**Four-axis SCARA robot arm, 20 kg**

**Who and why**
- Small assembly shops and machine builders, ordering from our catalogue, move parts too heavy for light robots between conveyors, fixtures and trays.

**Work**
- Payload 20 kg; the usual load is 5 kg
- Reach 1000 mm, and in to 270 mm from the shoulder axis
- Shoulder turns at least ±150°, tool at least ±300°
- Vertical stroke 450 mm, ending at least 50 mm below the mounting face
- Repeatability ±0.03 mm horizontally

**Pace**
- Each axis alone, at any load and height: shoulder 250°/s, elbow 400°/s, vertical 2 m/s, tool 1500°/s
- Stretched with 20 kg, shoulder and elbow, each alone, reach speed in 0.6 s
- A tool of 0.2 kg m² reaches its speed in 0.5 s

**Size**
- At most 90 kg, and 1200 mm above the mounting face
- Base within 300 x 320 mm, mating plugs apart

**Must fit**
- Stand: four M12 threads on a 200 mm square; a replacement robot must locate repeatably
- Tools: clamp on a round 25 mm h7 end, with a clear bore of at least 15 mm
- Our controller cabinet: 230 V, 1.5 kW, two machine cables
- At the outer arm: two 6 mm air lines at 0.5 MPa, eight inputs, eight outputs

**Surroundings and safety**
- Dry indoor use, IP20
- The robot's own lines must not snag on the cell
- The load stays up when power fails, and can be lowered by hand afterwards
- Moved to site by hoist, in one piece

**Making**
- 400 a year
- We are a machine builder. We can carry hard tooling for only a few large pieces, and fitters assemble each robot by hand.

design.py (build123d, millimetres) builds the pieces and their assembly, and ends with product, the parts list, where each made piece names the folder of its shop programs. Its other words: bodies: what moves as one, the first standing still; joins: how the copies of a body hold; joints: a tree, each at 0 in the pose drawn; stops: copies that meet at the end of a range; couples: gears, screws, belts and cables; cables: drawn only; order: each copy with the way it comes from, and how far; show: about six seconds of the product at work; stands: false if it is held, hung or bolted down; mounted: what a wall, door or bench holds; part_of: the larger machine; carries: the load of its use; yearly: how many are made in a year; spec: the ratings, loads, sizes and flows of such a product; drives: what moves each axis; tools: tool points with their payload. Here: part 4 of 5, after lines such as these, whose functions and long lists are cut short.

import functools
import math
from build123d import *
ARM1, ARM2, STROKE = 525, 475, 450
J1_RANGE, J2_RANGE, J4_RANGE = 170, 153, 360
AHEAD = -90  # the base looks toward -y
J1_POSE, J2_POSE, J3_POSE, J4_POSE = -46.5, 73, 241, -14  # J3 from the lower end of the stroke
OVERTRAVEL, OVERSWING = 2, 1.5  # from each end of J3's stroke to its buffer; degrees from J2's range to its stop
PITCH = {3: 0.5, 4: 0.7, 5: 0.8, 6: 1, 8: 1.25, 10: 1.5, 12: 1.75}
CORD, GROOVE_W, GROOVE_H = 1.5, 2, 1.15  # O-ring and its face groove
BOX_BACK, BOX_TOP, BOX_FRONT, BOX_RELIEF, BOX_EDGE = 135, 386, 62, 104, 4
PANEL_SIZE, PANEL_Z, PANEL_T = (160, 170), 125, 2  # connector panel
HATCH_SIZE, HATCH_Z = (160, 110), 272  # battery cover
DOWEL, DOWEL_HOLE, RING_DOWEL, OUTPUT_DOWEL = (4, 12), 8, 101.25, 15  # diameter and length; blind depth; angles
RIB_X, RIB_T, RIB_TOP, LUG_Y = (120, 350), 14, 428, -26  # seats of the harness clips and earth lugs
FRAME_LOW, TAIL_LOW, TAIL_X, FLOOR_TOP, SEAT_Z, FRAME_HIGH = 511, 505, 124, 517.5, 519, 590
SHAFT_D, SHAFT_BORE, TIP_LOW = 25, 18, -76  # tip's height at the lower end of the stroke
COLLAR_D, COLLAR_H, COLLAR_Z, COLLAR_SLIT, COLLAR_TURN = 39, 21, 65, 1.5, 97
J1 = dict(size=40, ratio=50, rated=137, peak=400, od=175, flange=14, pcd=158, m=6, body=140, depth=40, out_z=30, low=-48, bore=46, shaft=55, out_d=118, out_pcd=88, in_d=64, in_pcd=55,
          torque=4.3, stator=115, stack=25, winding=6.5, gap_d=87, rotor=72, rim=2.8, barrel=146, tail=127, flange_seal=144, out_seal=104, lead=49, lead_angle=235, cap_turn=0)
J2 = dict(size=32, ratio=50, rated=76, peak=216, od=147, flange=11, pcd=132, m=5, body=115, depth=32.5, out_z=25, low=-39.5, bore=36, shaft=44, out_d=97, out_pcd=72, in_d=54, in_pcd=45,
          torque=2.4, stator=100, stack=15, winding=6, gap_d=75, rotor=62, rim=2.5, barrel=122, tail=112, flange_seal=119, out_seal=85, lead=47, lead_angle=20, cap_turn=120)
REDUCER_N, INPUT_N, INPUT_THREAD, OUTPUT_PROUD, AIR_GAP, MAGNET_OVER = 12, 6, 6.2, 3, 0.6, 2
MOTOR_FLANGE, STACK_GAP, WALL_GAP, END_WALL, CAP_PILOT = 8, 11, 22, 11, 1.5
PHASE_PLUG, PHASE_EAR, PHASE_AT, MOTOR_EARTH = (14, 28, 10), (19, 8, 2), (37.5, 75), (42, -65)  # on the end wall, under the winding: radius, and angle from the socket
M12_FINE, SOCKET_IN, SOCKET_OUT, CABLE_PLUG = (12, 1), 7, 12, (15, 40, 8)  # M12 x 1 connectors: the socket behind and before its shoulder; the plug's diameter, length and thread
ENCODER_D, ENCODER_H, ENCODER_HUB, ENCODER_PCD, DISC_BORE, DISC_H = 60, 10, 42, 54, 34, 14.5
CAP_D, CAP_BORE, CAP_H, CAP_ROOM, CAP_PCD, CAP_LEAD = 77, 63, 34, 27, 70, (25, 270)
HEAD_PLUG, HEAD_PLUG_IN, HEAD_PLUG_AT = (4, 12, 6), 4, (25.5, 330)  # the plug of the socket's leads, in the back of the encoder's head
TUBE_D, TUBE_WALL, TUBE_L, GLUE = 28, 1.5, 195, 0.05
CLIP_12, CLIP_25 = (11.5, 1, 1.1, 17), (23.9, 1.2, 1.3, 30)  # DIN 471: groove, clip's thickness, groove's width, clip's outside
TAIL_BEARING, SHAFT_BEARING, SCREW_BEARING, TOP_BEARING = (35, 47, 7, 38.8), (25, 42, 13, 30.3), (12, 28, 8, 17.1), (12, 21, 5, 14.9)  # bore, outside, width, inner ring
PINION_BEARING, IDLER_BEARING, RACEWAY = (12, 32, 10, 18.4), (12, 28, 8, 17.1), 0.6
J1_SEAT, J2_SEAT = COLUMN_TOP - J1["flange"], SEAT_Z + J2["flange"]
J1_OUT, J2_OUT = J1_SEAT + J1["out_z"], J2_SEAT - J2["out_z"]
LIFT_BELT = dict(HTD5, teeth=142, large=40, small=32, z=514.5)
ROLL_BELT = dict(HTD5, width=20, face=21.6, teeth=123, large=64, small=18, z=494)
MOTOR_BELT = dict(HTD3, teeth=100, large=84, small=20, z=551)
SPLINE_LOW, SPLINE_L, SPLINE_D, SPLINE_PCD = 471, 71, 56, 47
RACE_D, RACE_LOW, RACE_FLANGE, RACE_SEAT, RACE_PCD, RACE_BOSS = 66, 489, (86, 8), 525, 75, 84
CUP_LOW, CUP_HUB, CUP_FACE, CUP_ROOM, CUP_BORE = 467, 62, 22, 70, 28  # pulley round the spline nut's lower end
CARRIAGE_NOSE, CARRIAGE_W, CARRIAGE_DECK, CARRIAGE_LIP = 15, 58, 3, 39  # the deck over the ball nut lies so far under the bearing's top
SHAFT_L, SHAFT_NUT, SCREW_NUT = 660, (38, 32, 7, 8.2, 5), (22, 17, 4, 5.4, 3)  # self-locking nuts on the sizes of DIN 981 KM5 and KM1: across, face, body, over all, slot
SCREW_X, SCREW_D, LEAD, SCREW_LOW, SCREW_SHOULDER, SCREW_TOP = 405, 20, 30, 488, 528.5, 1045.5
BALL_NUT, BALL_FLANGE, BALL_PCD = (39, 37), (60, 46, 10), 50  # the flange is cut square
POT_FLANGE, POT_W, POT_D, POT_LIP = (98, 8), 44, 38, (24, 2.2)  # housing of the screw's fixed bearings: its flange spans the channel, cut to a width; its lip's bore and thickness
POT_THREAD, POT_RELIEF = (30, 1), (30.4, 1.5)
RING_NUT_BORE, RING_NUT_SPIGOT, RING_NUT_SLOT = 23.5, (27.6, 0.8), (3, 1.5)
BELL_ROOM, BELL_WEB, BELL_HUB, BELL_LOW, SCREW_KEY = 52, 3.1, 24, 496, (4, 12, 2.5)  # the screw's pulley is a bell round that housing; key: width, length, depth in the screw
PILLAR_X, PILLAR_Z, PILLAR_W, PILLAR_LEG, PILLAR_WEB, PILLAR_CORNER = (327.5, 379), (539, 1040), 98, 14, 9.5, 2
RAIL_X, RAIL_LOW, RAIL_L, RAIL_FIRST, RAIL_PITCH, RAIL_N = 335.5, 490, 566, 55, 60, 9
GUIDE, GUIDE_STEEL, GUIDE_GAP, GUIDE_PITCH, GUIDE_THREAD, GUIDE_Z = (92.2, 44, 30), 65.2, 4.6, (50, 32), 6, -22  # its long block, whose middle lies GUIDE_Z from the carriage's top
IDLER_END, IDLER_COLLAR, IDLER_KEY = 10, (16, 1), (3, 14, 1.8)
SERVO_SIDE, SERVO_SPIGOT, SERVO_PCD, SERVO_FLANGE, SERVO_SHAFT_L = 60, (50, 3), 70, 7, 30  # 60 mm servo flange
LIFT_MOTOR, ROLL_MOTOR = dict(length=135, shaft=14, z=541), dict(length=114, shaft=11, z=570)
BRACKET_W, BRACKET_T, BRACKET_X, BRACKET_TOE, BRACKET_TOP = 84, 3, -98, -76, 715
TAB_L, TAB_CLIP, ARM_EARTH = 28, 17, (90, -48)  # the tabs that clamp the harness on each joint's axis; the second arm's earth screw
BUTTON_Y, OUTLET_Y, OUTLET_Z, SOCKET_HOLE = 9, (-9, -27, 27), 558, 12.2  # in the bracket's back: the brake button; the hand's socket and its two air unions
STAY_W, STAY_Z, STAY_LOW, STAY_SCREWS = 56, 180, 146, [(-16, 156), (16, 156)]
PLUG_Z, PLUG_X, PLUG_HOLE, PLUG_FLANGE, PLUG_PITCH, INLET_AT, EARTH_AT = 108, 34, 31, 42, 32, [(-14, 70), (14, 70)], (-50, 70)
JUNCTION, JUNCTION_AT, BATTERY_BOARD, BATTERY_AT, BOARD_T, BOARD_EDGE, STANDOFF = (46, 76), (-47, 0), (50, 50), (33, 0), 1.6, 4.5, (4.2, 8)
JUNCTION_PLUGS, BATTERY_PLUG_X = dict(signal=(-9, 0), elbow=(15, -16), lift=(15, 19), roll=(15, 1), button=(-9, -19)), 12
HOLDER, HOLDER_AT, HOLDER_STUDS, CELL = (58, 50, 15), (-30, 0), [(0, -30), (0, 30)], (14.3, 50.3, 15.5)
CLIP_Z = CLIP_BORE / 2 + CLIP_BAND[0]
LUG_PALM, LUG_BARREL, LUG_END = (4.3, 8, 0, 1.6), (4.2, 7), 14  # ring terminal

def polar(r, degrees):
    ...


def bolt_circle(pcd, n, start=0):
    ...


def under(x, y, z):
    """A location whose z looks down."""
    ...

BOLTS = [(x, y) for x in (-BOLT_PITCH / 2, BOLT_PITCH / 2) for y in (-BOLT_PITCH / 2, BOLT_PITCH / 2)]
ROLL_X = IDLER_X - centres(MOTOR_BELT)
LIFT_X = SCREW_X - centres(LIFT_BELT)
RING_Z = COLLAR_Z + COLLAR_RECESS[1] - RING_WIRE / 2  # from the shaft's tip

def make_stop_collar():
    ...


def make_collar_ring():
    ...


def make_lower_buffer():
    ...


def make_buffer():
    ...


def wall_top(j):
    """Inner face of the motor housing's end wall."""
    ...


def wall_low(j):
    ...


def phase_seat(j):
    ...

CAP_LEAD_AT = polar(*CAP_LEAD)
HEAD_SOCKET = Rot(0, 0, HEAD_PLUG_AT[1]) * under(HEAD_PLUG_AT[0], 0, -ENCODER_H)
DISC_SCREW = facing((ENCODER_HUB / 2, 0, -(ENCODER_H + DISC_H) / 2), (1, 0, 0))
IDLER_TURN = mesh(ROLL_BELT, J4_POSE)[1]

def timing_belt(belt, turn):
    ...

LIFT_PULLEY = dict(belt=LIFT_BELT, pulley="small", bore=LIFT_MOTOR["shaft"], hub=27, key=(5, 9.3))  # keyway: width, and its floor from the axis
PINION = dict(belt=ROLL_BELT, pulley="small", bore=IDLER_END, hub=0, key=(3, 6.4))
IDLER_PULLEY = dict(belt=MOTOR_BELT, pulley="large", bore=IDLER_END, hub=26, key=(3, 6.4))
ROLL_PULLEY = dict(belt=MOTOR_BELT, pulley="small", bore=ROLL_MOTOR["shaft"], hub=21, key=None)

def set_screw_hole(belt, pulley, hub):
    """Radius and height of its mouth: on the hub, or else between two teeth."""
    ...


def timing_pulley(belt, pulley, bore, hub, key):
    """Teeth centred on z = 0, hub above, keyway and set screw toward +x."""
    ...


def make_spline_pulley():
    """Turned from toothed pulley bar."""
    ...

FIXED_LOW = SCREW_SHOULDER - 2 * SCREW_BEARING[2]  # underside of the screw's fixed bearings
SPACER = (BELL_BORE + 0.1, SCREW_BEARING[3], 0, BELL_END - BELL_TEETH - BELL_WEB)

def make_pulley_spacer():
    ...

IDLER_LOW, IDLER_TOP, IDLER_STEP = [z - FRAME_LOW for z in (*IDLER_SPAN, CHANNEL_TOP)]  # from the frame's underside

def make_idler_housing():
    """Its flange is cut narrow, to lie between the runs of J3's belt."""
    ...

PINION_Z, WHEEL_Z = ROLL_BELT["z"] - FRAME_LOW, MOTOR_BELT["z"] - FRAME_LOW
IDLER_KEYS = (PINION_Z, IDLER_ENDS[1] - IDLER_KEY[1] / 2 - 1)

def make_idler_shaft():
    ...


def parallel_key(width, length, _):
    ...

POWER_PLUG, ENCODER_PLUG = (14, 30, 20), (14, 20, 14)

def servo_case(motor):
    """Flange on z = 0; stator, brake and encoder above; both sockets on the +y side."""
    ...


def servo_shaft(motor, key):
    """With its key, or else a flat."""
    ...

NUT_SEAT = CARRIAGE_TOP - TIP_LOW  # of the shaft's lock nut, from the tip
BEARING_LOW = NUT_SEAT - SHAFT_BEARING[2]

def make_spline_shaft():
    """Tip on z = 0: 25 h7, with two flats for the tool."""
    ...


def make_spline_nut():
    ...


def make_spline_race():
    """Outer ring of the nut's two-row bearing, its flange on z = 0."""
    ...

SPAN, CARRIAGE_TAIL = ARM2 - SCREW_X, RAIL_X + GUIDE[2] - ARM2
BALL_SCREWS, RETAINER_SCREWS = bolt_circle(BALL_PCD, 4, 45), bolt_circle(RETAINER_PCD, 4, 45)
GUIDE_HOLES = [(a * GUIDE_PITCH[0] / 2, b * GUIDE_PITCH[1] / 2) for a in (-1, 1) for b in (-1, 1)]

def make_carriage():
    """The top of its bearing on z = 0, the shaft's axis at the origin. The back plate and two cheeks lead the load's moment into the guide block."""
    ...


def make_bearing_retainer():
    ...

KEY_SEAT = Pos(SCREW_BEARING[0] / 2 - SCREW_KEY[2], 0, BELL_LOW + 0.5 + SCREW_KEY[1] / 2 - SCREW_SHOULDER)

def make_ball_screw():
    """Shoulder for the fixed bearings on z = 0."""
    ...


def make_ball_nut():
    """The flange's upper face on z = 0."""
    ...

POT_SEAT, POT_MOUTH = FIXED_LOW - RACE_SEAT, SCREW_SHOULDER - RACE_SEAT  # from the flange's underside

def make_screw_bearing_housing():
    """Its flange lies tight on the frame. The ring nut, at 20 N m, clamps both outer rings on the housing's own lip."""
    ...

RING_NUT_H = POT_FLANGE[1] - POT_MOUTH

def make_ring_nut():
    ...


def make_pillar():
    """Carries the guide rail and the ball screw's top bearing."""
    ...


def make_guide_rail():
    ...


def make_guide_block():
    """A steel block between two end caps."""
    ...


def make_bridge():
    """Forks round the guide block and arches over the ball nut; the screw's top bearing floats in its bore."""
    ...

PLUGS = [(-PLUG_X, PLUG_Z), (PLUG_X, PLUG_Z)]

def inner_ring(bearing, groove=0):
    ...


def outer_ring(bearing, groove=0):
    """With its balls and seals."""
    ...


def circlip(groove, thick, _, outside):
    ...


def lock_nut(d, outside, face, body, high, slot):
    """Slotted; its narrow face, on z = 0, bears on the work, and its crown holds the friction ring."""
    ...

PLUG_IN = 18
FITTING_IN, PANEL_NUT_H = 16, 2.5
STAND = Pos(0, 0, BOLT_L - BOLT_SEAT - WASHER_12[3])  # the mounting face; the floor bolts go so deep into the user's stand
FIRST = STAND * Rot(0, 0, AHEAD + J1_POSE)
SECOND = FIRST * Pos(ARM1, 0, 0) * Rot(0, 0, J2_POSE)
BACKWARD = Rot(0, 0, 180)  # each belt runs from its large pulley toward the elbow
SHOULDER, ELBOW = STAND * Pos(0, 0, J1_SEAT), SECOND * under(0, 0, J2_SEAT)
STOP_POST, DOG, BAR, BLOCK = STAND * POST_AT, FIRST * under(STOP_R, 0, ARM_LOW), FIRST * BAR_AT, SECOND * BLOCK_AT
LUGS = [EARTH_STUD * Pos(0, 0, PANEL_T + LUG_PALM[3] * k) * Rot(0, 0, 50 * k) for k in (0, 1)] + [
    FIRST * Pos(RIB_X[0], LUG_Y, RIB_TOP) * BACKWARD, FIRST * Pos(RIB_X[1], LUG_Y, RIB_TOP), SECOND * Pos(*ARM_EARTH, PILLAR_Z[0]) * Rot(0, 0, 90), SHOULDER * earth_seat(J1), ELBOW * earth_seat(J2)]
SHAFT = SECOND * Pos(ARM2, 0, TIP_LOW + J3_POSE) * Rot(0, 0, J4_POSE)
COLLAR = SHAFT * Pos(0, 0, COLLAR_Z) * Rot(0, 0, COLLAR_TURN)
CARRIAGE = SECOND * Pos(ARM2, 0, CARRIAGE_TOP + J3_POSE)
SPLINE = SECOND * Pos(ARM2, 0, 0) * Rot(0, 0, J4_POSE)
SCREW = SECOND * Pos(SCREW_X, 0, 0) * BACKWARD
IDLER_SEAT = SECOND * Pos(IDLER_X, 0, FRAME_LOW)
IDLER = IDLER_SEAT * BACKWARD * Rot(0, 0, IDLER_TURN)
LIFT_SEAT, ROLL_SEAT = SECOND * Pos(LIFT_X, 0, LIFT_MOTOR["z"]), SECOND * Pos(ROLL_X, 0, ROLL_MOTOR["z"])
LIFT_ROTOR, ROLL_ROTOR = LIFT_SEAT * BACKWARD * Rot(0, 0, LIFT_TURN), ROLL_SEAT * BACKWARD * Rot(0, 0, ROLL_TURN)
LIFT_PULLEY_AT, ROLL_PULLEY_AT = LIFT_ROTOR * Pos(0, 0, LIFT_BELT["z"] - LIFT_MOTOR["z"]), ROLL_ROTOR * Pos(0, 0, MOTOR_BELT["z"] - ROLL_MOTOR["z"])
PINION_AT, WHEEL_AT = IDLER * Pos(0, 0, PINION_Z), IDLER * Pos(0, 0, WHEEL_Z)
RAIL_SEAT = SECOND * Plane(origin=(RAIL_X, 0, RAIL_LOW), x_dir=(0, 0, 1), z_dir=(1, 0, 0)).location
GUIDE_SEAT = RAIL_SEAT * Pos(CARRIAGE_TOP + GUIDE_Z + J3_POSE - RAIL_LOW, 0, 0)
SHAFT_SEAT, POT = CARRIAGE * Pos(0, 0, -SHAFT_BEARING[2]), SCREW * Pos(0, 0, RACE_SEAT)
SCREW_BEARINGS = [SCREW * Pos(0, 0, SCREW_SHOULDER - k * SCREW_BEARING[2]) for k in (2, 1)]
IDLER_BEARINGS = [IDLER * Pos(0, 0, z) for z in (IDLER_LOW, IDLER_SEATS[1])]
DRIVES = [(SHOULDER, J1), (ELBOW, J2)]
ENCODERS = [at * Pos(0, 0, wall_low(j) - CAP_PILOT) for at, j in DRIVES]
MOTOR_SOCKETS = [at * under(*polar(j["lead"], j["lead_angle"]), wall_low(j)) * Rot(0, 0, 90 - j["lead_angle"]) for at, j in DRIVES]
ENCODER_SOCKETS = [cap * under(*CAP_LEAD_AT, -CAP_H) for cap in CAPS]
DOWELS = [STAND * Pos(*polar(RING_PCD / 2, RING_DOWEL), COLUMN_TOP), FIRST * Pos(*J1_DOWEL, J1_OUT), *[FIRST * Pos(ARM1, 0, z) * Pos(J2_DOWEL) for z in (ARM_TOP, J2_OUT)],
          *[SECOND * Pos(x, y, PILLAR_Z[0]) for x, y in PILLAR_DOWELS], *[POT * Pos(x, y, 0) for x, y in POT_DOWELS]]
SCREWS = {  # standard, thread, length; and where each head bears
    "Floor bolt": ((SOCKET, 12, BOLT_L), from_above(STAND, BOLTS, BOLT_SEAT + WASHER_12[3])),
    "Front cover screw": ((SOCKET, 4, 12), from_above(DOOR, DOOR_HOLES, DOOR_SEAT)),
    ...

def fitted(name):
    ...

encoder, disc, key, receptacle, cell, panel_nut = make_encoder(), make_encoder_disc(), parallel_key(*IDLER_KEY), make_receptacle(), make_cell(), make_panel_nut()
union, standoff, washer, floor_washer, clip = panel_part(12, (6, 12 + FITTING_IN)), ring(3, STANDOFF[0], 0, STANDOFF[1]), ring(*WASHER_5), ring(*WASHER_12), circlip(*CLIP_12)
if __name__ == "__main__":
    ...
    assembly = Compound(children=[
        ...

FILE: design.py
        SCREW * Pos(0, 0, FIXED_LOW - SPACER[3]) * make_pulley_spacer(),  # Pulley spacer-1
        SCREW * Pos(0, 0, SCREW_SHOULDER) * KEY_SEAT * parallel_key(*SCREW_KEY),  # Screw key-1
        SCREW * Pos(0, 0, SCREW_SHOULDER) * make_ball_screw(),  # Ball screw-1
        CARRIAGE * Pos(-SPAN, 0, -CARRIAGE_NOSE) * make_ball_nut(),  # Ball nut-1
        POT * make_screw_bearing_housing(),  # Screw bearing housing-1
        SCREW * Pos(0, 0, SCREW_SHOULDER) * make_ring_nut(),  # Ring nut-1
        *[at * inner_ring(SCREW_BEARING) for at in SCREW_BEARINGS],  # Fixed bearing inner
        *[at * outer_ring(SCREW_BEARING) for at in SCREW_BEARINGS],  # Fixed bearing outer
        SCREW * under(0, 0, BELL_LOW) * lock_nut(SCREW_BEARING[0], *SCREW_NUT),  # Screw lock nut-1
        SCREW * Pos(0, 0, SCREW_TOP) * inner_ring(TOP_BEARING),  # Top bearing inner-1
        SCREW * Pos(0, 0, SCREW_TOP) * outer_ring(TOP_BEARING),  # Top bearing outer-1
        *[at * clip for at in (SCREW * Pos(0, 0, SCREW_TOP + TOP_BEARING[2]), IDLER * Pos(0, 0, IDLER_TOP))],  # Circlip
        SECOND * make_pillar(),  # Pillar-1
        RAIL_SEAT * make_guide_rail(),  # Guide rail-1
        GUIDE_SEAT * make_guide_block(),  # Guide block-1
        SECOND * Pos(SCREW_X, 0, PILLAR_Z[1]) * make_bridge(),  # Bridge-1
        CARRIAGE * make_carriage(),  # Carriage-1
        CARRIAGE * make_bearing_retainer(),  # Bearing retainer-1
        SHAFT_SEAT * inner_ring(SHAFT_BEARING),  # Shaft bearing inner-1
        SHAFT_SEAT * outer_ring(SHAFT_BEARING),  # Shaft bearing outer-1

        ROLL_SEAT * servo_case(ROLL_MOTOR),  # J4 motor-1
        ROLL_ROTOR * servo_shaft(ROLL_MOTOR, None),  # J4 motor shaft-1
        ROLL_PULLEY_AT * timing_pulley(**ROLL_PULLEY),  # J4 motor pulley-1
        IDLER_SEAT * Pos(0, 0, WHEEL_Z) * BACKWARD * timing_belt(MOTOR_BELT, IDLER_TURN),  # J4 first belt-1
        WHEEL_AT * timing_pulley(**IDLER_PULLEY),  # J4 wheel-1
        IDLER * make_idler_shaft(),  # Idler shaft-1
        IDLER_SEAT * make_idler_housing(),  # Idler housing-1
        IDLER_BEARINGS[0] * inner_ring(PINION_BEARING),  # Pinion bearing inner-1
        IDLER_BEARINGS[0] * outer_ring(PINION_BEARING),  # Pinion bearing outer-1
        IDLER_BEARINGS[1] * inner_ring(IDLER_BEARING),  # Idler bearing inner-1
        IDLER_BEARINGS[1] * outer_ring(IDLER_BEARING),  # Idler bearing outer-1
        *[IDLER * Pos(IDLER_END / 2 - IDLER_KEY[2], 0, z) * key for z in IDLER_KEYS],  # Key
        PINION_AT * timing_pulley(**PINION),  # J4 pinion-1
        SECOND * Pos(ARM2, 0, ROLL_BELT["z"]) * BACKWARD * timing_belt(ROLL_BELT, J4_POSE),  # J4 second belt-1
        SPLINE * Pos(0, 0, CUP_LOW) * make_spline_pulley(),  # Spline pulley-1
        SPLINE * Pos(0, 0, SPLINE_LOW) * make_spline_nut(),  # Spline nut-1
        SECOND * Pos(ARM2, 0, RACE_SEAT) * make_spline_race(),  # Spline race-1
        SECOND * Pos(ARM2, 0, RACE_SEAT + RACE_FLANGE[1]) * make_lower_buffer(),  # Lower buffer-1
        SHAFT * make_spline_shaft(),  # Spline shaft-1
        SHAFT * Pos(0, 0, BEARING_LOW - CLIP_25[1]) * circlip(*CLIP_25),  # Shaft circlip-1
        SHAFT * Pos(0, 0, NUT_SEAT) * lock_nut(SHAFT_D, *SHAFT_NUT),  # Shaft lock nut-1
        COLLAR * make_stop_collar(),  # Stop collar-1
        COLLAR * Pos(0, 0, RING_Z - COLLAR_Z) * make_collar_ring(),  # Collar ring-1
        SHAFT * Pos(0, 0, COLLAR_Z + COLLAR_H) * make_buffer(),  # Buffer-1

        *fitted("Floor bolt"),  # Floor bolt
        *fitted("Front cover screw"),  # Front cover screw
        *fitted("Side plate screw"),  # Side plate screw
        *fitted("Rear screw"),  # Rear screw
        *fitted("Stay screw"),  # Stay screw
        *fitted("Receptacle screw"),  # Receptacle screw
        *fitted("Board screw"),  # Board screw
        *fitted("Ring screw"),  # Ring screw
        *fitted("J1 flange screw"),  # J1 flange screw
        *fitted("J2 flange screw"),  # J2 flange screw
        *fitted("J1 output screw"),  # J1 output screw
        *fitted("J2 output screw"),  # J2 output screw
        *fitted("Rotor screw"),  # Rotor screw
        *fitted("Encoder screw"),  # Encoder screw
        *fitted("Phase plug screw"),  # Phase plug screw
        *fitted("Cap screw"),  # Cap screw
        *fitted("Disc set screw"),  # Disc set screw
        *fitted("Stop post screw"),  # Stop post screw
        *fitted("Stop screw"),  # Stop screw
        *fitted("Stop block screw"),  # Stop block screw
        *fitted("Pad screw"),  # Pad screw
        *fitted("Stop bar screw"),  # Stop bar screw
        *fitted("Bush screw"),  # Bush screw
        *fitted("Lid screw"),  # Lid screw
        *fitted("Underside screw"),  # Underside screw
        *fitted("Clip screw"),  # Clip screw
        *fitted("Earth screw"),  # Earth screw
        *fitted("Bracket screw"),  # Bracket screw
        *fitted("Motor screw"),  # Motor screw
        *fitted("Tension screw"),  # Tension screw
        *fitted("Pulley set screw"),  # Pulley set screw
        *fitted("Bearing housing screw"),  # Bearing housing screw
        *fitted("Race screw"),  # Race screw
        *fitted("Spline pulley screw"),  # Spline pulley screw
        *fitted("Retainer screw"),  # Retainer screw
        *fitted("Ball nut screw"),  # Ball nut screw
        *fitted("Carriage screw"),  # Carriage screw
        *fitted("Rail screw"),  # Rail screw
        *fitted("Pillar screw"),  # Pillar screw
        *fitted("Bridge screw"),  # Bridge screw
        *fitted("Collar screw"),  # Collar screw
        *fitted("Cover screw"),  # Cover screw
        *fitted("Nose screw"),  # Nose screw
    ])


# The product

def spot(frame, *point):
    return [round(v, 3) for v in (frame * Pos(*point)).position]


def heading(frame, *way):
    return [round(v, 4) for v in ((frame * Pos(*way)).position - frame.position).normalized()]


def copies(name, first=1, last=None):
    return [f"{name}-{k}" for k in range(first, (last or len(SCREWS[name][1])) + 1)]


def one(*names):
    return [name + "-1" for name in names]


def made(name, material, finish, **more):
    return {name: dict(folder=name.lower().replace(" ", "_"), material=material, finish=finish, **more)}


def bought(name, material, finish, grams, threads=(), **more):
    return dict(bought=name, material=material, finish=finish, grams=grams, **more, **({"threads": list(threads)} if threads else {}))


def thread(d, start, end, pitch=None, male=False):
    return {"male": male, "d": d, "pitch": pitch or PITCH[d], "from": [round(v, 3) for v in start], "to": [round(v, 3) for v in end]}


def drive_pieces(name, j, reducer_grams, motor_grams):
    reducer = f"strain wave reducer, hollow unit {j['size']}, {j['ratio']} to 1, {j['rated']} N m, bore {j['bore']}"
    motor = f"frameless servo motor {j['stator']} x {j['stack']}, bore {j['rotor']}, {j['torque']} N m, 200 V winding"
    return {f"{name} reducer housing": bought(reducer, "alloy steel", "grey steel", reducer_grams[0]),
            f"{name} reducer output": bought(reducer, "bearing steel", "bright steel", reducer_grams[1], [thread(j["m"], (x, y, j["out_z"]), (x, y, j["out_z"] - 1.5 * j["m"])) for x, y in bolt_circle(j["out_pcd"], REDUCER_N)]),
            f"{name} wave generator": bought(reducer, "alloy steel", "bright steel", reducer_grams[2], [thread(4, (x, y, j["low"]), (x, y, j["low"] + INPUT_THREAD)) for x, y in bolt_circle(j["in_pcd"], INPUT_N)]),
            f"{name} stator": bought(motor, "laminated silicon steel", "copper", motor_grams[0]),
            f"{name} rotor": bought(motor, "steel ring with neodymium magnets", "nickel", motor_grams[1]),
            f"{name} flange O-ring": {"bought": f"ORING {j['flange_seal']}x{CORD}"},
            f"{name} output O-ring": {"bought": f"ORING {j['out_seal']}x{CORD}"},
            **made(f"{name} motor housing", ALUMINIUM, "aluminium"),
            **made(f"{name} rotor shaft", "steel C45", "steel")}


def bearing_pieces(name, size, grams=None):
    if not grams:
        return {f"{name} inner": {"bought": size}, f"{name} outer": {"bought": size}}
    return {f"{name} inner": bought(size, "bearing steel", "bright steel", grams[0]), f"{name} outer": bought(size, "bearing steel", "bright steel", grams[1])}


def pulley_piece(p, grams):
    belt, (r, z) = p["belt"], set_screw_hole(p["belt"], p["pulley"], p["hub"])
    tapping = [thread(4, (p["key"][1] if p["key"] else p["bore"] / 2, 0, z), (r if p["hub"] else r - belt["depth"], 0, z))]
    return bought(f"timing pulley HTD {belt['pitch']}M, {belt[p['pulley']]} teeth, {belt['width']} mm belt, bore {p['bore']}" + ", keyway" * bool(p["key"]), "aluminium 6061", "aluminium", grams, tapping)


def belt_piece(belt, grams):
    return bought(f"timing belt round-tooth {belt['pitch']} mm, {belt['width']} wide, endless, {belt['teeth'] * belt['pitch']} long, {belt['teeth']} teeth", "rubber", "black rubber", grams, flexible=True)


WHITE, AMBER, CASTING, ALUMINIUM, SHEET_STEEL = "#e4e5e3 paint", "#b9793a rubber", "aluminium A356", "aluminium 6061-T6", "steel DC01"
J3_SERVO = "AC servo motor 200 V 400 W, 1.27 N m, 6000 rpm, with 24 V brake of 2 N m, absolute encoder and thermal protector"
J4_SERVO = "AC servo motor 200 V 200 W, 0.64 N m, 6000 rpm, with 24 V brake, absolute encoder and thermal protector"
BALL_SCREW, BALL_SPLINE = f"ball screw and nut {SCREW_D} x {LEAD}, ground, tapped flange, thread {SCREW_TOP - SCREW_SHOULDER - 1:g} long, 6.2 kN", f"rotary ball spline {SHAFT_D}, hollow shaft {SHAFT_L} long, with support bearing"
ENCODER = f"absolute ring encoder, bore {DISC_BORE}, 20 bit, multi-turn, 5 V with 3.6 V back-up"
GUIDE_UNIT = f"profile rail and carriage 20, long, {RAIL_L} long, 21.2 kN"
CELL_HOLDER = "clip holder for three AA, with leaf spring contacts and leads"
BRIGHT = ("Floor bolt", "Front cover screw", "Side plate screw", "Rear screw", "Stay screw", "Ring screw", "Lid screw", "Underside screw", "Cover screw", "Collar screw", "Pad screw")
BARREL, SHORT_BARREL, SOCKET_NOSE = [[thread(M12_FINE[0], (0, 0, a), (0, 0, b), M12_FINE[1], True)] for a, b in ((0, -FITTING_IN), (0, -SOCKET_IN), (3, SOCKET_OUT))]
COUPLING_NUT = [thread(M12_FINE[0], (0, 0, -CABLE_PLUG[2]), (0, 0, 0), M12_FINE[1])]

PIECES = {
    **made("Base", CASTING, WHITE), **made("Front cover", CASTING, WHITE), **made("First arm", CASTING, WHITE), **made("Second arm", CASTING, WHITE),
    **made("Tall cover", "ABS", "#e4e5e3 plastic"), **made("Nose cover", "ABS", "#353a45 plastic"),
    **made("Side plate", SHEET_STEEL, WHITE), **made("Arm lid", SHEET_STEEL, WHITE), **made("Underside cover", SHEET_STEEL, WHITE),
    **made("Connector panel", SHEET_STEEL, "zinc steel"), **made("Battery cover", SHEET_STEEL, WHITE),

    **made("Harness stay", SHEET_STEEL, "zinc steel"), **made("Harness bracket", SHEET_STEEL, "zinc steel"),
    **made("Motor plate", "mild steel S235", "zinc steel"), **made("Bearing retainer", SHEET_STEEL, "zinc steel"),
    **made("J1 ring", "steel C45", "nickel"), **made("Elbow neck", ALUMINIUM, WHITE), **made("Encoder cap", ALUMINIUM, "aluminium"),
    **made("Cable tube", ALUMINIUM, "aluminium"), **made("Cable bush", "acetal (POM)", "white plastic"),
    **made("Stop post", "steel C45", "blackened steel"), **made("J1 stop", "steel C45", "blackened steel"),
    **made("J2 stop bar", "steel C45", "blackened steel"), **made("J2 stop block", "steel C45", "blackened steel"),
    **made("Idler shaft", "steel C45", "steel"), **made("Idler housing", "steel C45", "steel"), **made("Spline pulley", ALUMINIUM, "aluminium"),
    **made("J3 screw pulley", ALUMINIUM, "aluminium"), **made("Pulley spacer", "steel C45", "steel"),
    **made("Ring nut", "steel C45", "steel", threads=[thread(POT_THREAD[0], (0, 0, RING_NUT_SPIGOT[1]), (0, 0, RING_NUT_H), POT_THREAD[1], True)]),
    **made("Screw bearing housing", "steel C45", "steel", threads=[thread(POT_THREAD[0], (0, 0, POT_FLANGE[1]), (0, 0, POT_MOUTH + POT_RELIEF[1]), POT_THREAD[1])]),
    **made("Pillar", ALUMINIUM, "aluminium"), **made("Bridge", ALUMINIUM, "aluminium"),
    **made("Carriage", ALUMINIUM, "aluminium"), **made("Stop collar", "steel C45", "nickel"),
    **made("Buffer", "rubber", AMBER), **made("Lower buffer", "rubber", AMBER),  # these four are polyurethane rubber of 90 to 95 Shore A
    **made("Post sleeve", "rubber", AMBER), **made("J2 stop pad", "rubber", "#5c4d38 rubber"),
    **made("Junction board", "FR4", "green"), **made("Battery board", "FR4", "green"),
    **drive_pieces("J1", J1, (5236, 1540, 660), (920, 367)), **drive_pieces("J2", J2, (3060, 900, 400), (505, 177)),
    "Encoder": bought(ENCODER, "aluminium", "black plastic", 30), "Encoder disc": bought(ENCODER, "stainless steel", "steel", 60, [thread(3, DISC_SCREW.position, (DISC_SCREW * Pos(0, 0, (DISC_BORE - ENCODER_HUB) / 2)).position)]),
    "J3 motor": bought(J3_SERVO, "aluminium", "black paint", 1640), "J3 motor shaft": bought(J3_SERVO, "steel", "bright steel", 160),
    "J4 motor": bought(J4_SERVO, "aluminium", "black paint", 1215), "J4 motor shaft": bought(J4_SERVO, "steel", "bright steel", 85),
    "J3 motor pulley": pulley_piece(LIFT_PULLEY, 94),
    "J4 motor pulley": pulley_piece(ROLL_PULLEY, 13), "J4 wheel": pulley_piece(IDLER_PULLEY, 248), "J4 pinion": pulley_piece(PINION, 28),
    "J3 belt": belt_piece(LIFT_BELT, 36), "J4 first belt": belt_piece(MOTOR_BELT, 11), "J4 second belt": belt_piece(ROLL_BELT, 42),
    "Ball screw": bought(BALL_SCREW, "bearing steel", "bright steel", 1315, [thread(SCREW_D, (0, 0, 0), (0, 0, SCREW_TOP - SCREW_SHOULDER - 1), LEAD, True),
                                                                          thread(SCREW_BEARING[0], (0, 0, SCREW_LOW - SCREW_SHOULDER), (0, 0, BELL_LOW + 2 - SCREW_SHOULDER), 1, True)]),
    "Ball nut": bought(BALL_SCREW, "bearing steel", "grey steel", 315, [thread(SCREW_D, (0, 0, -BALL_FLANGE[2]), (0, 0, BALL_NUT[1] - BALL_FLANGE[2]), LEAD)]
                       + [thread(5, (x, y, 0), (x, y, -BALL_FLANGE[2])) for x, y in BALL_SCREWS]),
    "Guide rail": bought(GUIDE_UNIT, "bearing steel", "ground steel", 1253),
    "Guide block": bought(GUIDE_UNIT, "bearing steel", "ground steel", 390, [thread(5, (x, y, GUIDE[2]), (x, y, GUIDE[2] - GUIDE_THREAD)) for x, y in GUIDE_HOLES]),
    "Spline shaft": bought(BALL_SPLINE, "hardened steel", "#6f6d6b steel", 1160, [thread(SHAFT_D, (0, 0, SHAFT_L), (0, 0, NUT_SEAT - 2), 1.5, True)]),
    "Spline nut": bought(BALL_SPLINE, "bearing steel", "grey steel", 950, [thread(4, (x, y, 0), (x, y, 9)) for x, y in bolt_circle(SPLINE_PCD, 6)]),
    "Spline race": bought(BALL_SPLINE, "bearing steel", "grey steel", 550),
    **bearing_pieces("Tail bearing", "thin section bearing 35 x 47 x 7, radial, 6807", (11, 18)),
    **bearing_pieces("Fixed bearing", "angular contact ball bearing 12 x 28 x 8, 7001", (7, 14)),
    **bearing_pieces("Shaft bearing", "double-row angular contact ball bearing 25 x 42 x 13, sealed, reduced clearance, 3905-2RS C2", (24, 44)),
    **bearing_pieces("Top bearing", "BEARING 6801"), **bearing_pieces("Pinion bearing", "BEARING 6201"), **bearing_pieces("Idler bearing", "BEARING 6001"),
    "Screw lock nut": bought("self-locking slotted bearing nut M12x1, 22 across, 5.4 high", "steel", "blackened steel", 7, [thread(SCREW_BEARING[0], (0, 0, 0), (0, 0, SCREW_NUT[3]), 1)]),
    "Shaft lock nut": bought("self-locking slotted bearing nut M25x1.5, 38 across, 8.2 high", "steel", "blackened steel", 33, [thread(SHAFT_D, (0, 0, 0), (0, 0, SHAFT_NUT[3]), 1.5)]),
    "Circlip": bought("retaining ring DIN 471 for a 12 mm shaft", "spring steel", "blackened spring steel", 0.5),
    "Shaft circlip": bought("retaining ring DIN 471 for a 25 mm shaft", "spring steel", "blackened spring steel", 2),
    "Key": bought("parallel key DIN 6885 A 3 x 3 x 14", "steel", "steel", 1), "Screw key": bought("parallel key DIN 6885 A 4 x 4 x 12", "steel", "steel", 1.4),
    "Collar ring": bought("round wire snap ring DIN 7993 A25, on a shaft 25, wire 2", "spring steel", "steel, oiled", 1.83),
    "Dowel": {"bought": f"ISO2338 {DOWEL[0]}x{DOWEL[1]}"}, "Standoff": {"bought": "STANDOFF M3x8"},
    "Receptacle nut": {"bought": "CLINCH M3"}, "Bracket nut": {"bought": "CLINCH M4"}, "Clip nut": {"bought": "CLINCH M5"},
    "Earth stud": {"bought": "STUD M4x12"}, "Earth nut": {"bought": "ISO10511 M4"}, "Holder stud": {"bought": "STUD M3x10"}, "Holder nut": {"bought": "ISO10511 M3"},
    "Earth lug": bought("ring terminal, bare, 2.5 mm2, M4", "copper", "tin", 1.4),
    "Floor washer": {"bought": "ISO7089 M12"}, "Tension washer": {"bought": "ISO7089 M5"},
    "Power receptacle": bought("circular flange receptacle, shell 22, keyed, 14 pins, 250 V 23 A", "aluminium", "nickel", 60),
    "Signal receptacle": bought("circular flange receptacle, shell 22, keyed, 55 pins, 60 V 3 A", "aluminium", "nickel", 60),
    "Air union": bought("push-in bulkhead union for 6 mm tube, M12x1, 10 bar", "brass", "nickel", 16, BARREL),
    "Hand socket": bought("circular panel socket M12x1, keyed, 20 pins, 30 V 1.5 A", "brass", "nickel", 22, BARREL),
    "Motor socket": bought("circular panel socket M12 S, 3 pins and earth, screw-in, with leads, 630 V 16 A", "brass", "nickel", 15, SHORT_BARREL + SOCKET_NOSE),
    "Motor plug": bought("circular cable plug M12 S, 3 pins and earth, straight, 630 V 16 A", "brass and PA6", "black plastic", 18, COUPLING_NUT),
    "Phase plug": bought("wire-to-wire plug pair, keyed and latched, 3 pins, with a screw ear, 600 V 20 A", "PA6", "white plastic", 5),
    "Head plug": bought("wire-to-board plug, keyed, 8 pins, 1.25 mm pitch, 50 V 1 A", "PA6", "white plastic", 0.3),
    "Encoder socket": bought("circular panel socket M12 A, 8 pins, screw-in, with leads, 30 V 2 A", "brass", "nickel", 15, SHORT_BARREL + SOCKET_NOSE),
    "Encoder plug": bought("circular cable plug M12 A, 8 pins, straight, 30 V 2 A", "brass and PA6", "black plastic", 18, COUPLING_NUT),
    "Brake button": bought("panel push button M12x1, momentary, 36 V 2 A", "stainless steel", "steel", 10, BARREL),
    "Panel nut": bought("hex lock nut M12x1, 14 across flats, 2.5 high", "brass", "nickel", 1.2, [thread(12, (0, 0, 0), (0, 0, PANEL_NUT_H), 1)]),
    "Harness clip": bought("rubber-lined P-clip for a 22 mm bundle, long legs, hole M5", "steel", "black rubber", 10.5),
    "Cell holder": bought(CELL_HOLDER, "PP", "black plastic", 14), "Cell contact": bought(CELL_HOLDER, "spring steel", "nickel", 0.13, flexible=True),
    "Cell": bought("primary lithium cell ER6, size AA, 3.6 V 2 Ah", "steel", "#5b3f8f plastic", 16),
    **{name: {"bought": f"{standard} M{d}x{length}", **({"finish": "nickel"} if name in BRIGHT else {})} for name, ((standard, d, length), _) in SCREWS.items()},
}
PIECES["Floor bolt"]["hosted"] = True


def rotor_body(name, k):
    return one(f"{name} wave generator", f"{name} rotor shaft", f"{name} rotor") + [f"Tail bearing inner-{k}", f"Encoder disc-{k}", f"Disc set screw-{k}"] + copies("Rotor screw", INPUT_N * (k - 1) + 1, INPUT_N * k)


BODIES = {
    "base": ["Base-1"],
    "J1 rotor": rotor_body("J1", 1),
    "first arm": one("First arm", "Arm lid", "Underside cover", "Elbow neck", "J1 stop", "J2 stop bar", "J1 reducer output", "J2 reducer output", "J1 output O-ring", "J2 output O-ring")
    + copies("Cable bush", 1, 2) + copies("Harness clip", 1, 2) + copies("Clip screw", 1, 2) + copies("Earth lug", 3, 4) + copies("Earth screw", 1, 2) + copies("Dowel", 2, 4)
    + [c for n in ("J1 output screw", "J2 output screw", "Lid screw", "Underside screw", "Stop screw", "Stop bar screw", "Bush screw") for c in copies(n)],
    "J2 rotor": rotor_body("J2", 2),
    "second arm": one("Second arm", "Tall cover", "Nose cover", "J2 stop block", "J2 stop pad", "Harness bracket", "Junction board", "Brake button", "Hand socket",
                      "J2 reducer housing", "J2 motor housing", "J2 stator", "J2 flange O-ring", "J3 motor", "J4 motor", "J3 belt", "J4 first belt", "J4 second belt",
                      "Screw bearing housing", "Ring nut", "Top bearing outer", "Pillar", "Guide rail", "Bridge", "Idler housing", "Pinion bearing outer", "Idler bearing outer", "Spline race", "Lower buffer")
    + [f"{n}-2" for n in ("Tail bearing outer", "Encoder", "Encoder cap", "Cable tube", "Clip nut", "Motor socket", "Motor plug", "Encoder socket", "Encoder plug", "Phase plug", "Phase plug screw", "Head plug")]
    + [c for n in ("Motor plate", "Fixed bearing outer") for c in copies(n, 1, 2)]
    + copies("Air union", 3, 4) + copies("Panel nut", 3, 6) + copies("Standoff", 5, 8) + copies("Tension washer", 1, 10) + copies("Board screw", 5) + copies("Encoder screw", 3) + copies("Cap screw", 4)
    + copies("Dowel", 5, 8) + copies("Bracket nut", 3, 4) + ["Harness clip-4", "Clip screw-4", "Earth lug-5", "Earth screw-3", "Earth lug-7", "Earth screw-5"]
    + [c for n in ("J2 flange screw", "Stop block screw", "Pad screw", "Bracket screw", "Motor screw", "Tension screw", "Bearing housing screw", "Race screw", "Pillar screw", "Rail screw", "Bridge screw",
                   "Cover screw", "Nose screw") for c in copies(n)],
    "J3 rotor": one("J3 motor shaft", "J3 motor pulley", "Pulley set screw"),
    "ball screw": one("Ball screw", "J3 screw pulley", "Pulley spacer", "Screw key", "Screw lock nut", "Top bearing inner", "Circlip") + copies("Fixed bearing inner", 1, 2),
    "carriage": one("Carriage", "Guide block", "Ball nut", "Bearing retainer", "Shaft bearing outer") + copies("Retainer screw") + copies("Ball nut screw") + copies("Carriage screw"),
    "J4 rotor": one("J4 motor shaft", "J4 motor pulley") + ["Pulley set screw-2"],
    "idler": one("Idler shaft", "J4 wheel", "J4 pinion", "Pinion bearing inner", "Idler bearing inner") + ["Circlip-2"] + copies("Key", 1, 2) + copies("Pulley set screw", 3),
    "spline nut": one("Spline nut", "Spline pulley") + copies("Spline pulley screw"),
    "shaft": one("Spline shaft", "Shaft circlip", "Shaft lock nut", "Stop collar", "Collar ring", "Buffer", "Shaft bearing inner") + copies("Collar screw"),
}

CLINCHED = {"Battery cover": copies("Standoff", 1, 4) + copies("Holder stud", 1, 2), "Connector panel": copies("Receptacle nut", 1, 8) + ["Earth stud-1"],
            "Harness stay": copies("Bracket nut", 1, 2) + ["Clip nut-1"], "Harness bracket": copies("Standoff", 5, 8) + copies("Bracket nut", 3, 4) + ["Clip nut-2"]}
JOINS = [  # "glue" is retaining compound, epoxy under stators and magnets, and contact adhesive under the lower buffer
    *[[c, seat, "press"] for c, seat in zip(copies("Dowel", 1, len(DOWELS)), one("Base", "First arm", "Elbow neck", "Elbow neck", *["Second arm"] * 4))],
    ["Post sleeve-1", "Stop post-1", "press"],
    *[join for k, j in ((1, "J1"), (2, "J2")) for join in (  # the tail bearing's outer ring floats, so the motor housing draws off it
        [f"{j} stator-1", f"{j} motor housing-1", "glue"], [f"{j} rotor-1", f"{j} rotor shaft-1", "glue"], [f"Cable tube-{k}", f"Encoder cap-{k}", "glue"],
        [f"Tail bearing inner-{k}", f"{j} rotor shaft-1", "press"], [f"Head plug-{k}", f"Encoder-{k}", "press"])],
    *[[c, sheet + "-1", "press"] for sheet, inserts in CLINCHED.items() for c in inserts],
    *[join for n in ("Pinion bearing", "Idler bearing") for join in ([f"{n} outer-1", "Idler housing-1", "glue"], [f"{n} inner-1", "Idler shaft-1", "press"])],
    ["Top bearing inner-1", "Ball screw-1", "press"],
    ["Circlip-1", "Ball screw-1", "snap"], ["Circlip-2", "Idler shaft-1", "snap"], ["Shaft circlip-1", "Spline shaft-1", "snap"], ["Collar ring-1", "Spline shaft-1", "snap"],
    *[[c, "Cell holder-1", "clamp"] for c in copies("Cell", 1, 3)],
    ["Stop collar-1", "Spline shaft-1", "clamp"], ["Buffer-1", "Spline shaft-1", "press"], ["Lower buffer-1", "Spline race-1", "glue"],
]

J3_ENDS = [-J3_POSE - OVERTRAVEL, STROKE - J3_POSE + OVERTRAVEL]  # from buffer to buffer; the controller keeps to the stroke
Z = [0, 0, 1]


def hinge(name, on, moves, frame, z, span=None, pose=0):
    return {"name": name, "type": "hinge", "on": on, "moves": moves, "at": spot(frame, 0, 0, z), "axis": Z, **({"range": [-span - pose, span - pose]} if span else {})}


JOINTS = [
    hinge("J1", "base", "first arm", FIRST, J1_OUT, J1_RANGE, J1_POSE),
    hinge("J2", "first arm", "second arm", SECOND, J2_OUT, J2_RANGE, J2_POSE),
    {"name": "J3", "type": "slide", "on": "second arm", "moves": "carriage", "at": spot(SPLINE, 0, 0, RACE_SEAT), "axis": Z, "range": J3_ENDS},
    hinge("J4", "carriage", "shaft", CARRIAGE, -SHAFT_BEARING[2] / 2, J4_RANGE, J4_POSE),
    hinge("J1 rotor", "base", "J1 rotor", SHOULDER, J1["low"]), hinge("J2 rotor", "second arm", "J2 rotor", ELBOW, J2["low"]),
    hinge("ball screw", "second arm", "ball screw", SCREW, FIXED_LOW + SCREW_BEARING[2]), hinge("J3 rotor", "second arm", "J3 rotor", LIFT_SEAT, 0),
    hinge("spline nut", "second arm", "spline nut", SPLINE, FRAME_LOW), hinge("idler", "second arm", "idler", IDLER, 0), hinge("J4 rotor", "second arm", "J4 rotor", ROLL_SEAT, 0),
]

COUPLES = [
    {"follows": "J1 rotor", "drive": "J1", "ratio": -J1["ratio"], "between": one("J1 wave generator", "J1 reducer output"), "unit": True},
    {"follows": "J2 rotor", "drive": "J2", "ratio": J2["ratio"], "between": one("J2 wave generator", "J2 reducer output"), "unit": True},
    {"follows": "ball screw", "drive": "J3", "ratio": -360 / LEAD, "between": one("Ball screw", "Ball nut"), "unit": True},
    {"follows": "J3 rotor", "drive": "ball screw", "between": one("J3 motor pulley", "J3 screw pulley"), "belt": "J3 belt-1"},
    {"follows": "spline nut", "drive": "J4", "ratio": 1, "between": one("Spline nut", "Spline shaft"), "unit": True},
    {"follows": "idler", "drive": "spline nut", "between": one("J4 pinion", "Spline pulley"), "belt": "J4 second belt-1"},
    {"follows": "J4 rotor", "drive": "idler", "between": one("J4 motor pulley", "J4 wheel"), "belt": "J4 first belt-1"},
]

# Electrics. The controller stands in its own cabinet; its two machine cables plug into the base.
#   Motor power: four three-phase amplifiers on a 320 V DC link, from 230 V 1.5 kVA. The two-channel stop circuit has them brake the axes, closes the
#     holding brakes and then opens the contactors; without power they short the windings.
#     J1 4.3 N m to 2330 rpm, 5 A rated, 15 A peak: power receptacle > J1 motor cable > its plug.   J2 2.4 N m to 3750 rpm, 4 A, 12 A: power receptacle > J2 motor cable > its plug.
#       In both, the socket's three phases go on through a keyed plug to the winding, and its earth lead to a screw in the motor's housing.
#     J3 400 W, 2.6 A, 8 A: power receptacle > J3 motor cable.   J4 200 W, 1.4 A, 4.2 A: power receptacle > J4 motor cable. Each is 4 x 0.75 mm2 with its earth core.
#   Brakes: 24 V 0.7 A from the controller's brake output, cut by a stop: signal cable > junction board > J3 and J4 encoder cables. The brake button frees J3 while it is held.
#     A two-way 33 V suppressor across each coil lets its brake close in about 20 ms.
#   Encoders: 5 V 0.6 A and one RS-485 pair each, to the amplifiers' encoder inputs: J1's plug straight from the signal receptacle, J2 to J4 through the junction board.
#   Encoder back-up: 3.6 V 0.2 mA, three cells > battery board > signal receptacle's battery pins > all four encoders.
#   Hand: 24 V 1 A, 8 inputs and 8 outputs of the controller: signal receptacle > hand cable > hand socket. Air: two 6 mm tubes, 0.5 MPa, base unions > arm unions.
#     Socket and unions look out of the second arm's tail. The hand's own lines plug in there and run outside, on brackets in the frame's M4 holes; none moves under the cover.
#   Earth: power receptacle > stud on the connector panel, which bears on the base's bare rear face > through J1 to the first arm > through J2 to the second arm.
#   The controller fuses each rail. The harness is clamped on both sides of each joint and twists between the clips; it unplugs from every motor and encoder.
BUNDLE_R, BEND_R, LOOP_Z = 7.5, 40, 735  # the strands' circle, the bundle's bends, and where they fan out above the bracket
RUN_Z, DIP_Z = RIB_TOP + CLIP_Z, 432
PLUG_END = SOCKET_OUT + CABLE_PLUG[1] - CABLE_PLUG[2]
BOARD_TOP = BRACKET_TOP - BRACKET_T + STANDOFF[1] + BOARD_T
UPWARD, DOWNWARD, ALONG, BACK = (0, 0, 1), (0, 0, -1), (1, 0, 0), (-1, 0, 0)
FRAMES = {"base": STAND, "first arm": FIRST, "second arm": SECOND}


def via(body, point, way):
    return [body, spot(FRAMES[body], *point), heading(FRAMES[body], *way)]


def cable(d, finish, *through):
    return {"d": d, "finish": finish, "through": list(through)}


def bundle(r, angle):
    """A strand's way through the shoulder, along the first arm and through the elbow; r, angle: its place in the bundle, on the second arm."""
    (x0, y0), (a, b), (x2, y2) = [polar(r, angle + turn) for turn in (J2_POSE + J1_POSE + AHEAD, J2_POSE, 0)]
    return ([via("base", (x0, y0, STAY_Z - TAB_L), UPWARD), via("base", (x0, y0, J1_SEAT + wall_low(J1) - CAP_H - 5), UPWARD),
             via("first arm", (a, b, RUN_Z - BEND_R), UPWARD), via("first arm", (BEND_R, b, RUN_Z - a), ALONG)],
            [via("first arm", (x, b, RUN_Z - a), ALONG) for x in (RIB_X[0] - 10, RIB_X[1] + 10)],
            [via("first arm", (ARM1 - BEND_R, b, DIP_Z - a), ALONG), via("first arm", (ARM1 + a, b, DIP_Z + BEND_R), UPWARD),
             via("second arm", (x2, y2, J2_SEAT - wall_low(J2) + CAP_H + 15), UPWARD), via("second arm", (x2, y2, LOOP_Z), UPWARD)])


def harness(d, finish, angle, start, *ends):
    """One strand, from a fitting on the connector panel through both joints; without an angle it lies in the bundle's middle."""
    shoulder, arm, elbow = bundle(BUNDLE_R * (angle is not None), angle or 0)
    return cable(d, finish, via("base", start, (0, -1, 0)), *shoulder, *arm, *elbow, *[via("second arm", *end) for end in ends])


def at_lug(body, k, way):
    """way: 1 where the wire leaves the lug, -1 where it arrives."""
    return [body, spot(LUGS[k], LUG_END, 0, LUG_BARREL[0] / 2), heading(LUGS[k], way, 0, 0)]


def receptacle_pin(k, x, z):
    return PLUGS[k][0] + x, BOX_BACK + PANEL_T - PLUG_IN, PLUG_Z + z


def to_outlet(y, x, side):
    """Down beside the harness bracket, in behind the J2 motor, and back to a fitting; x, side: where it comes down."""
    end = BRACKET_X + FITTING_IN
    return [((x, side, BRACKET_TOP - 15), DOWNWARD), ((x, y, OUTLET_Z + 50), DOWNWARD), ((x, y, OUTLET_Z + x - end), DOWNWARD), ((end, y, OUTLET_Z), BACK)]


def over_board(x, side, top):
    return [((x / 2, side / 2, top), (x, side, 0)), ((x, side, LOOP_Z), DOWNWARD)]


def at_plug(body, socket):
    """Where a cable arrives at a plug."""
    return [body, spot(socket, 0, 0, PLUG_END), heading(socket, 0, 0, -1)]


def on(body, frame, point, way):
    return [body, spot(frame, *point), heading(frame, *way)]


def inner_leads(body, k, j):
    """The leads of a joint's two sockets: to the phase plug, to the earth lug, and to the encoder's head."""
    unit, socket, head = DRIVES[k][0], MOTOR_SOCKETS[k], ENCODERS[k] * HEAD_SOCKET
    rise = [on(body, socket, (0, 0, -z), DOWNWARD) for z in (SOCKET_IN, END_WALL)]
    halfway = ENCODERS[k] * Rot(0, 0, (HEAD_PLUG_AT[1] + CAP_LEAD[1] + j["cap_turn"]) / 2)
    return [cable(2, "black rubber", *rise, on(body, unit * phase_seat(j), (0, -PHASE_PLUG[1] / 2, PHASE_PLUG[2] - 3), (0, 1, 0))),
            cable(2, "green plastic", *rise, on(body, unit * Rot(0, 0, j["lead_angle"] - 12), (MOTOR_EARTH[0] + 2, 0, wall_top(j) + 9), (0, -1, 0)), at_lug(body, 5 + k, -1)),
            cable(1.5, "grey plastic", on(body, ENCODER_SOCKETS[k], (0, 0, -SOCKET_IN), DOWNWARD), on(body, halfway, (CAP_LEAD[0], 0, -ENCODER_H - 9), (0, -1 if j["cap_turn"] else 1, 0)),
                  on(body, head, (0, 0, HEAD_PLUG[2] - HEAD_PLUG_IN), DOWNWARD))]


def power_plug(x, motor):
    return x - 11, SERVO_SIDE / 2 + 11, motor["z"] + motor["length"] - 60 + POWER_PLUG[2]


def encoder_plug(x, motor):
    return x + 8, SERVO_SIDE / 2 + 5, motor["z"] + motor["length"] - 20 + ENCODER_PLUG[2]


def to_servo(plug, top):
    x, y, z = plug
    return [((x / 2, y * 0.7, top), ALONG), ((x, y, z + 45), DOWNWARD), (plug, DOWNWARD)]


def board_plug(name, z=BOARD_TOP):
    return JUNCTION_AT[0] + JUNCTION_PLUGS[name][0], JUNCTION_AT[1] + JUNCTION_PLUGS[name][1], z


def from_board(d, name, *ends):
    return cable(d, "grey plastic", via("second arm", board_plug(name), UPWARD), *[via("second arm", *end) for end in ends])


J1_LEAD, J2_LEAD, J2_CAP_LEAD = polar(J1["lead"], J1["lead_angle"]), polar(J2["lead"], -J2["lead_angle"]), polar(CAP_LEAD[0], -CAP_LEAD[1] - J2["cap_turn"])
J2_CAP = J2_SEAT - wall_low(J2)
BATTERY_Y = BOX_BACK + PANEL_T - STANDOFF[1] - BOARD_T
POLES = ((1, "red plastic"), (-1, "black plastic"))
CELL_LEADS = ((-3, "red plastic"), (-1, "red plastic"), (1, "red plastic"), (3, "black plastic"))
EARTH_WAY = bundle(9.4, 180)
EARTH_DROP = [((40, -14, LOOP_Z + 50), ALONG)] + [((ARM_EARTH[0], ARM_EARTH[1] + LUG_END + 12, z), DOWNWARD) for z in (LOOP_Z, PILLAR_Z[0] + 14)]
CABLES = [
    cable(6, "black rubber", via("base", receptacle_pin(0, -7, 5), (0, -1, 0)), via("base", (*J1_LEAD, STAY_Z - 15), UPWARD), at_plug("base", MOTOR_SOCKETS[0])),  # J1 motor
    harness(6, "black rubber", -30, receptacle_pin(0, 7, 5), ((J2_LEAD[0] / 2 + 8, -10, LOOP_Z + 24), ALONG), ((J2_LEAD[0] + 10, J2_LEAD[1], LOOP_Z), DOWNWARD),
            ((*J2_LEAD, J2_CAP + PLUG_END), DOWNWARD)),  # J2 motor
    *inner_leads("base", 0, J1), *inner_leads("second arm", 1, J2),
    harness(6, "black rubber", 90, receptacle_pin(0, 0, 9), *to_servo(power_plug(LIFT_X, LIFT_MOTOR), LOOP_Z + 45)),  # J3 motor
    harness(6, "black rubber", 30, receptacle_pin(0, 0, 0), *to_servo(power_plug(ROLL_X, ROLL_MOTOR), LOOP_Z + 65)),  # J4 motor
    harness(8, "grey plastic", None, receptacle_pin(1, 0, 0), ((-28, 0, LOOP_Z + 28), BACK), (board_plug("signal", LOOP_Z), DOWNWARD), (board_plug("signal"), DOWNWARD)),  # signal cable
    harness(5, "grey plastic", -150, receptacle_pin(1, -8, 0), *over_board(-67, -48, LOOP_Z + 42), *to_outlet(OUTLET_Y[0], -67, -48)),  # hand cable
    harness(6, "blue plastic", -90, (INLET_AT[0][0], BOX_BACK + PANEL_T - FITTING_IN, INLET_AT[0][1]), *over_board(-61, -53, LOOP_Z + 36), *to_outlet(OUTLET_Y[1], -61, -53)),  # air 1
    harness(6, "blue plastic", 150, (INLET_AT[1][0], BOX_BACK + PANEL_T - FITTING_IN, INLET_AT[1][1]), *over_board(-61, 53, LOOP_Z + 36), *to_outlet(OUTLET_Y[2], -61, 53)),  # air 2
    cable(4, "grey plastic", via("base", receptacle_pin(1, 7, 5), (0, -1, 0)), via("base", (*CAP_LEAD_AT, STAY_Z - 45), UPWARD), at_plug("base", ENCODER_SOCKETS[0])),  # J1 encoder
    from_board(4, "elbow", ((-6, -26, BOARD_TOP + 26), ALONG), ((*J2_CAP_LEAD, BOARD_TOP), DOWNWARD), ((*J2_CAP_LEAD, J2_CAP + CAP_H + PLUG_END), DOWNWARD)),  # J2 encoder
    from_board(5, "lift", *to_servo(encoder_plug(LIFT_X, LIFT_MOTOR), LOOP_Z + 58)),  # J3 encoder and brake
    from_board(5, "roll", *to_servo(encoder_plug(ROLL_X, ROLL_MOTOR), LOOP_Z + 80)),  # J4 encoder and brake
    from_board(3, "button", ((-70, 0, BOARD_TOP + 22), (0, 1, 0)), ((-70, 47, BOARD_TOP), DOWNWARD), *to_outlet(BUTTON_Y, -70, 47)),  # brake button
    *[cable(1.5, finish, via("base", (BATTERY_AT[0] - BATTERY_PLUG_X, BATTERY_Y, HATCH_Z + k), (0, -1, 0)), via("base", (6, BOX_BACK - 30, HATCH_Z + k), BACK),
            via("base", (HOLDER_AT[0] + HOLDER[0] / 2 - 2, BOX_BACK - HOLDER[2], HATCH_Z + k), (0, 1, 0))) for k, finish in CELL_LEADS],  # cells
    *[cable(1.5, finish, via("base", (BATTERY_AT[0] + BATTERY_PLUG_X, BATTERY_Y, HATCH_Z + k), (0, -1, 0)), via("base", (45 + k, 95, HATCH_Z - 35), DOWNWARD), via("base", (42 + k, 95, PLUG_Z + 20), DOWNWARD),
            via("base", receptacle_pin(1, 7 + k, -5), (0, 1, 0))) for k, finish in POLES],  # back-up supply
    cable(3, "green plastic", via("base", receptacle_pin(0, -9, -1), (0, -1, 0)), via("base", (-39, 109, 98), (1, 0, -2)), via("base", (-34.5, 120, 88.5), (0, 1, 0)), at_lug("base", 1, -1)),  # earth to the base
    cable(3, "green plastic", at_lug("base", 0, 1), via("base", (-25, 121, EARTH_AT[1]), (0, -1, 0)), via("base", (-10, 30, PLUG_Z - 10), (0, -1, 1)), *EARTH_WAY[0], at_lug("first arm", 2, -1)),  # to the first arm
    cable(3, "green plastic", at_lug("first arm", 3, 1), *EARTH_WAY[2], *[via("second arm", *end) for end in EARTH_DROP], at_lug("second arm", 4, -1)),  # to the second arm
]


def put(names, way=None, travel=40):
    return {"put": names, **({"from": list(way), "travel": travel} if way else {})}


def group(name, *steps):
    return {"group": name, "steps": list(steps)}


ABOVE, BELOW, BEHIND, FRONT, TAILWARD, NOSEWARD = (0, 0, 1), (0, 0, -1), (0, 1, 0), (0, -1, 0), heading(SECOND, -1, 0, 0), heading(SECOND, 1, 0, 0)


def bearing(name, k, way, travel):
    return put([f"{name} inner-{k}", f"{name} outer-{k}"], way, travel)


def rotor_steps(name, k, tail):
    """The reducer takes its rotor. The housing takes its socket, whose leads are made fast inside it; then the stator is bonded in, and plugged in through its bore."""
    out = [-v for v in tail]
    return [group(f"{name} motor", put(one(f"{name} motor housing")), put([f"Motor socket-{k}"], tail, 15), put([f"Phase plug-{k}", f"Earth lug-{5 + k}"], out, 120),
                  put([f"Phase plug screw-{k}", f"Earth screw-{3 + k}"], out, 130), put(one(f"{name} stator"), out, 110), put(one(f"{name} flange O-ring"), out, 10)),
            put(one(f"{name} rotor shaft"), tail, 20), put(copies("Rotor screw", INPUT_N * (k - 1) + 1, INPUT_N * k), tail, 85), put(one(f"{name} rotor"), tail, 85),
            bearing("Tail bearing", k, tail, 30), put([f"@{name} motor"], tail, 145)]


def encoder_steps(k, tail):
    """The cap takes its socket on the bench; held a little off its seat, it is plugged to the head."""
    return [put([f"Encoder-{k}", f"Encoder disc-{k}"], tail, 25), put(copies("Encoder screw", 2 * k - 1, 2 * k), tail, 20), put([f"Disc set screw-{k}"], heading(ENCODERS[k - 1], 1, 0, 0), 8),
            group(f"cap {k}", put([f"Encoder cap-{k}"]), put([f"Encoder socket-{k}"], tail, 15)), put([f"Head plug-{k}"], tail, 10),
            put([f"@cap {k}"], tail, 20), put(copies("Cap screw", 3 * k - 2, 3 * k), tail, 50), put([f"Cable tube-{k}"], tail, TUBE_L + 10)]


def set_screw_step(k, pulley):
    return put([f"Pulley set screw-{k}"], heading(pulley, 1, 0, 0), 10)


def servo_steps(name, k, pulley):
    return group(f"{name} servo", put(one(f"{name} motor", f"{name} motor shaft")), put([f"Motor plate-{k}"], BELOW), put(copies("Motor screw", 4 * k - 3, 4 * k), ABOVE, 140),
                 put(one(f"{name} motor pulley"), BELOW), set_screw_step(k, pulley))


def lay(belt):
    return {"put": [belt + "-1"], "in_place": "wound"}  # the endless belt is looped slack over its pulleys and tensioned by sliding the small one


ORDER = [
    put(["Base-1"]),
    *[{"put": [f"{name}-{k}"], "path": [[0, 0, 55], [x / 2, 0, 0]]} for name in ("Floor washer", "Floor bolt") for k, (x, y) in enumerate(BOLTS, 1)],
    put(["Dowel-1"], ABOVE, 30),
    group("shoulder drive", put(one("J1 reducer housing", "J1 reducer output", "J1 wave generator")), *rotor_steps("J1", 1, BELOW),
          put(["J1 ring-1"], ABOVE), put(copies("J1 flange screw"), BELOW, 120), *encoder_steps(1, BELOW)),

    put(["@shoulder drive"], ABOVE, 210), put(copies("Ring screw"), ABOVE), put(["Stop post-1"], ABOVE), put(copies("Stop post screw"), ABOVE, 50), put(["Post sleeve-1"], ABOVE, 20),
    group("first arm", put(["First arm-1"]), put(["J1 output O-ring-1"], BELOW, 10), put(["J1 stop-1"], BELOW, 30), put(copies("Stop screw"), BELOW, 30), put(["Dowel-2"], BELOW, 15),
          put(["J2 stop bar-1"], ABOVE, 20), put(copies("Stop bar screw"), BELOW, 100)),
    put(["@first arm"], ABOVE), put(copies("J1 output screw"), ABOVE, 110), put(["Cable bush-1"], ABOVE, 100), put(copies("Bush screw", 1, 2), ABOVE, 100),
    group("neck", put(["Elbow neck-1"]), put(["Cable bush-2"], BELOW, 20), put(copies("Bush screw", 3), BELOW, 15), put(["J2 output O-ring-1"], ABOVE, 10),
          put(["Dowel-3"], BELOW, 15), put(["Dowel-4"], ABOVE, 15)), put(["@neck"], ABOVE, 30),
    group("second arm", put(["Second arm-1"]), put(["J2 stop block-1"], BELOW, 20), put(copies("Stop block screw"), ABOVE, 80), put(["J2 stop pad-1"], BELOW, 25), put(["Pad screw-1"], heading(BLOCK, 1, 0, 0), 15),
          put(["Earth lug-5"], ABOVE, 70), put(["Earth screw-3"], ABOVE, 80), put(copies("Dowel", 5, 8), ABOVE),
          put(one("J2 reducer housing", "J2 reducer output", "J2 wave generator"), ABOVE, 90), *rotor_steps("J2", 2, ABOVE), put(copies("J2 flange screw"), ABOVE, 120), *encoder_steps(2, ABOVE),
          group("ball screw", put(["Screw bearing housing-1"]), bearing("Fixed bearing", 1, ABOVE, 25), bearing("Fixed bearing", 2, ABOVE, 25), put(["Ring nut-1"], ABOVE, 10),
                put(one("Ball screw", "Ball nut"), ABOVE, 50), put(["Pulley spacer-1"], BELOW, 30), put(["Screw key-1"], TAILWARD, 25), put(["J3 screw pulley-1"], BELOW, 40), put(["Screw lock nut-1"], BELOW, 20)),
          put(["@ball screw"], ABOVE, 80), put(copies("Bearing housing screw"), ABOVE, 50),
          servo_steps("J3", 1, LIFT_PULLEY_AT), put(["@J3 servo"], ABOVE, 80), put(copies("Tension washer", 1, 4), ABOVE, 140),
          put(one("Spline race", "Spline nut", "Spline shaft"), ABOVE, 400), put(copies("Race screw"), ABOVE), put(["Lower buffer-1"], ABOVE, 320), put(["Shaft circlip-1"], ABOVE, 30),
          # Run down on its rail, the carriage centres the spline unit and the ball nut; run up, it centres the bridge. Then their screws are tightened.
          group("pillar", put(["Pillar-1"]), put(one("Guide rail", "Guide block"), NOSEWARD, 60), put(copies("Rail screw", 1, 4) + copies("Rail screw", 6), NOSEWARD, 60),
                {**put(["Rail screw-5"], NOSEWARD, 60), "aside": {"Guide block-1": [0, 0, RAIL_PITCH]}},
                put(["Carriage-1"], NOSEWARD), put(copies("Carriage screw", 1, 2), NOSEWARD, 160), put(copies("Carriage screw", 3), NOSEWARD, 15)),
          put(["@pillar"], ABOVE, 300), put(copies("Pillar screw"), BELOW, 50), put(copies("Ball nut screw"), ABOVE),
          bearing("Shaft bearing", 1, ABOVE, 30), put(["Bearing retainer-1"], ABOVE, 20), put(copies("Retainer screw"), ABOVE, 20), put(["Shaft lock nut-1"], ABOVE, 20),
          put(["Bridge-1"], ABOVE, 20), bearing("Top bearing", 1, ABOVE, 15), put(["Circlip-1"], ABOVE, 10), put(copies("Bridge screw"), ABOVE, 25),
          lay("J3 belt"), put(copies("Tension screw", 1, 4), ABOVE, 160),
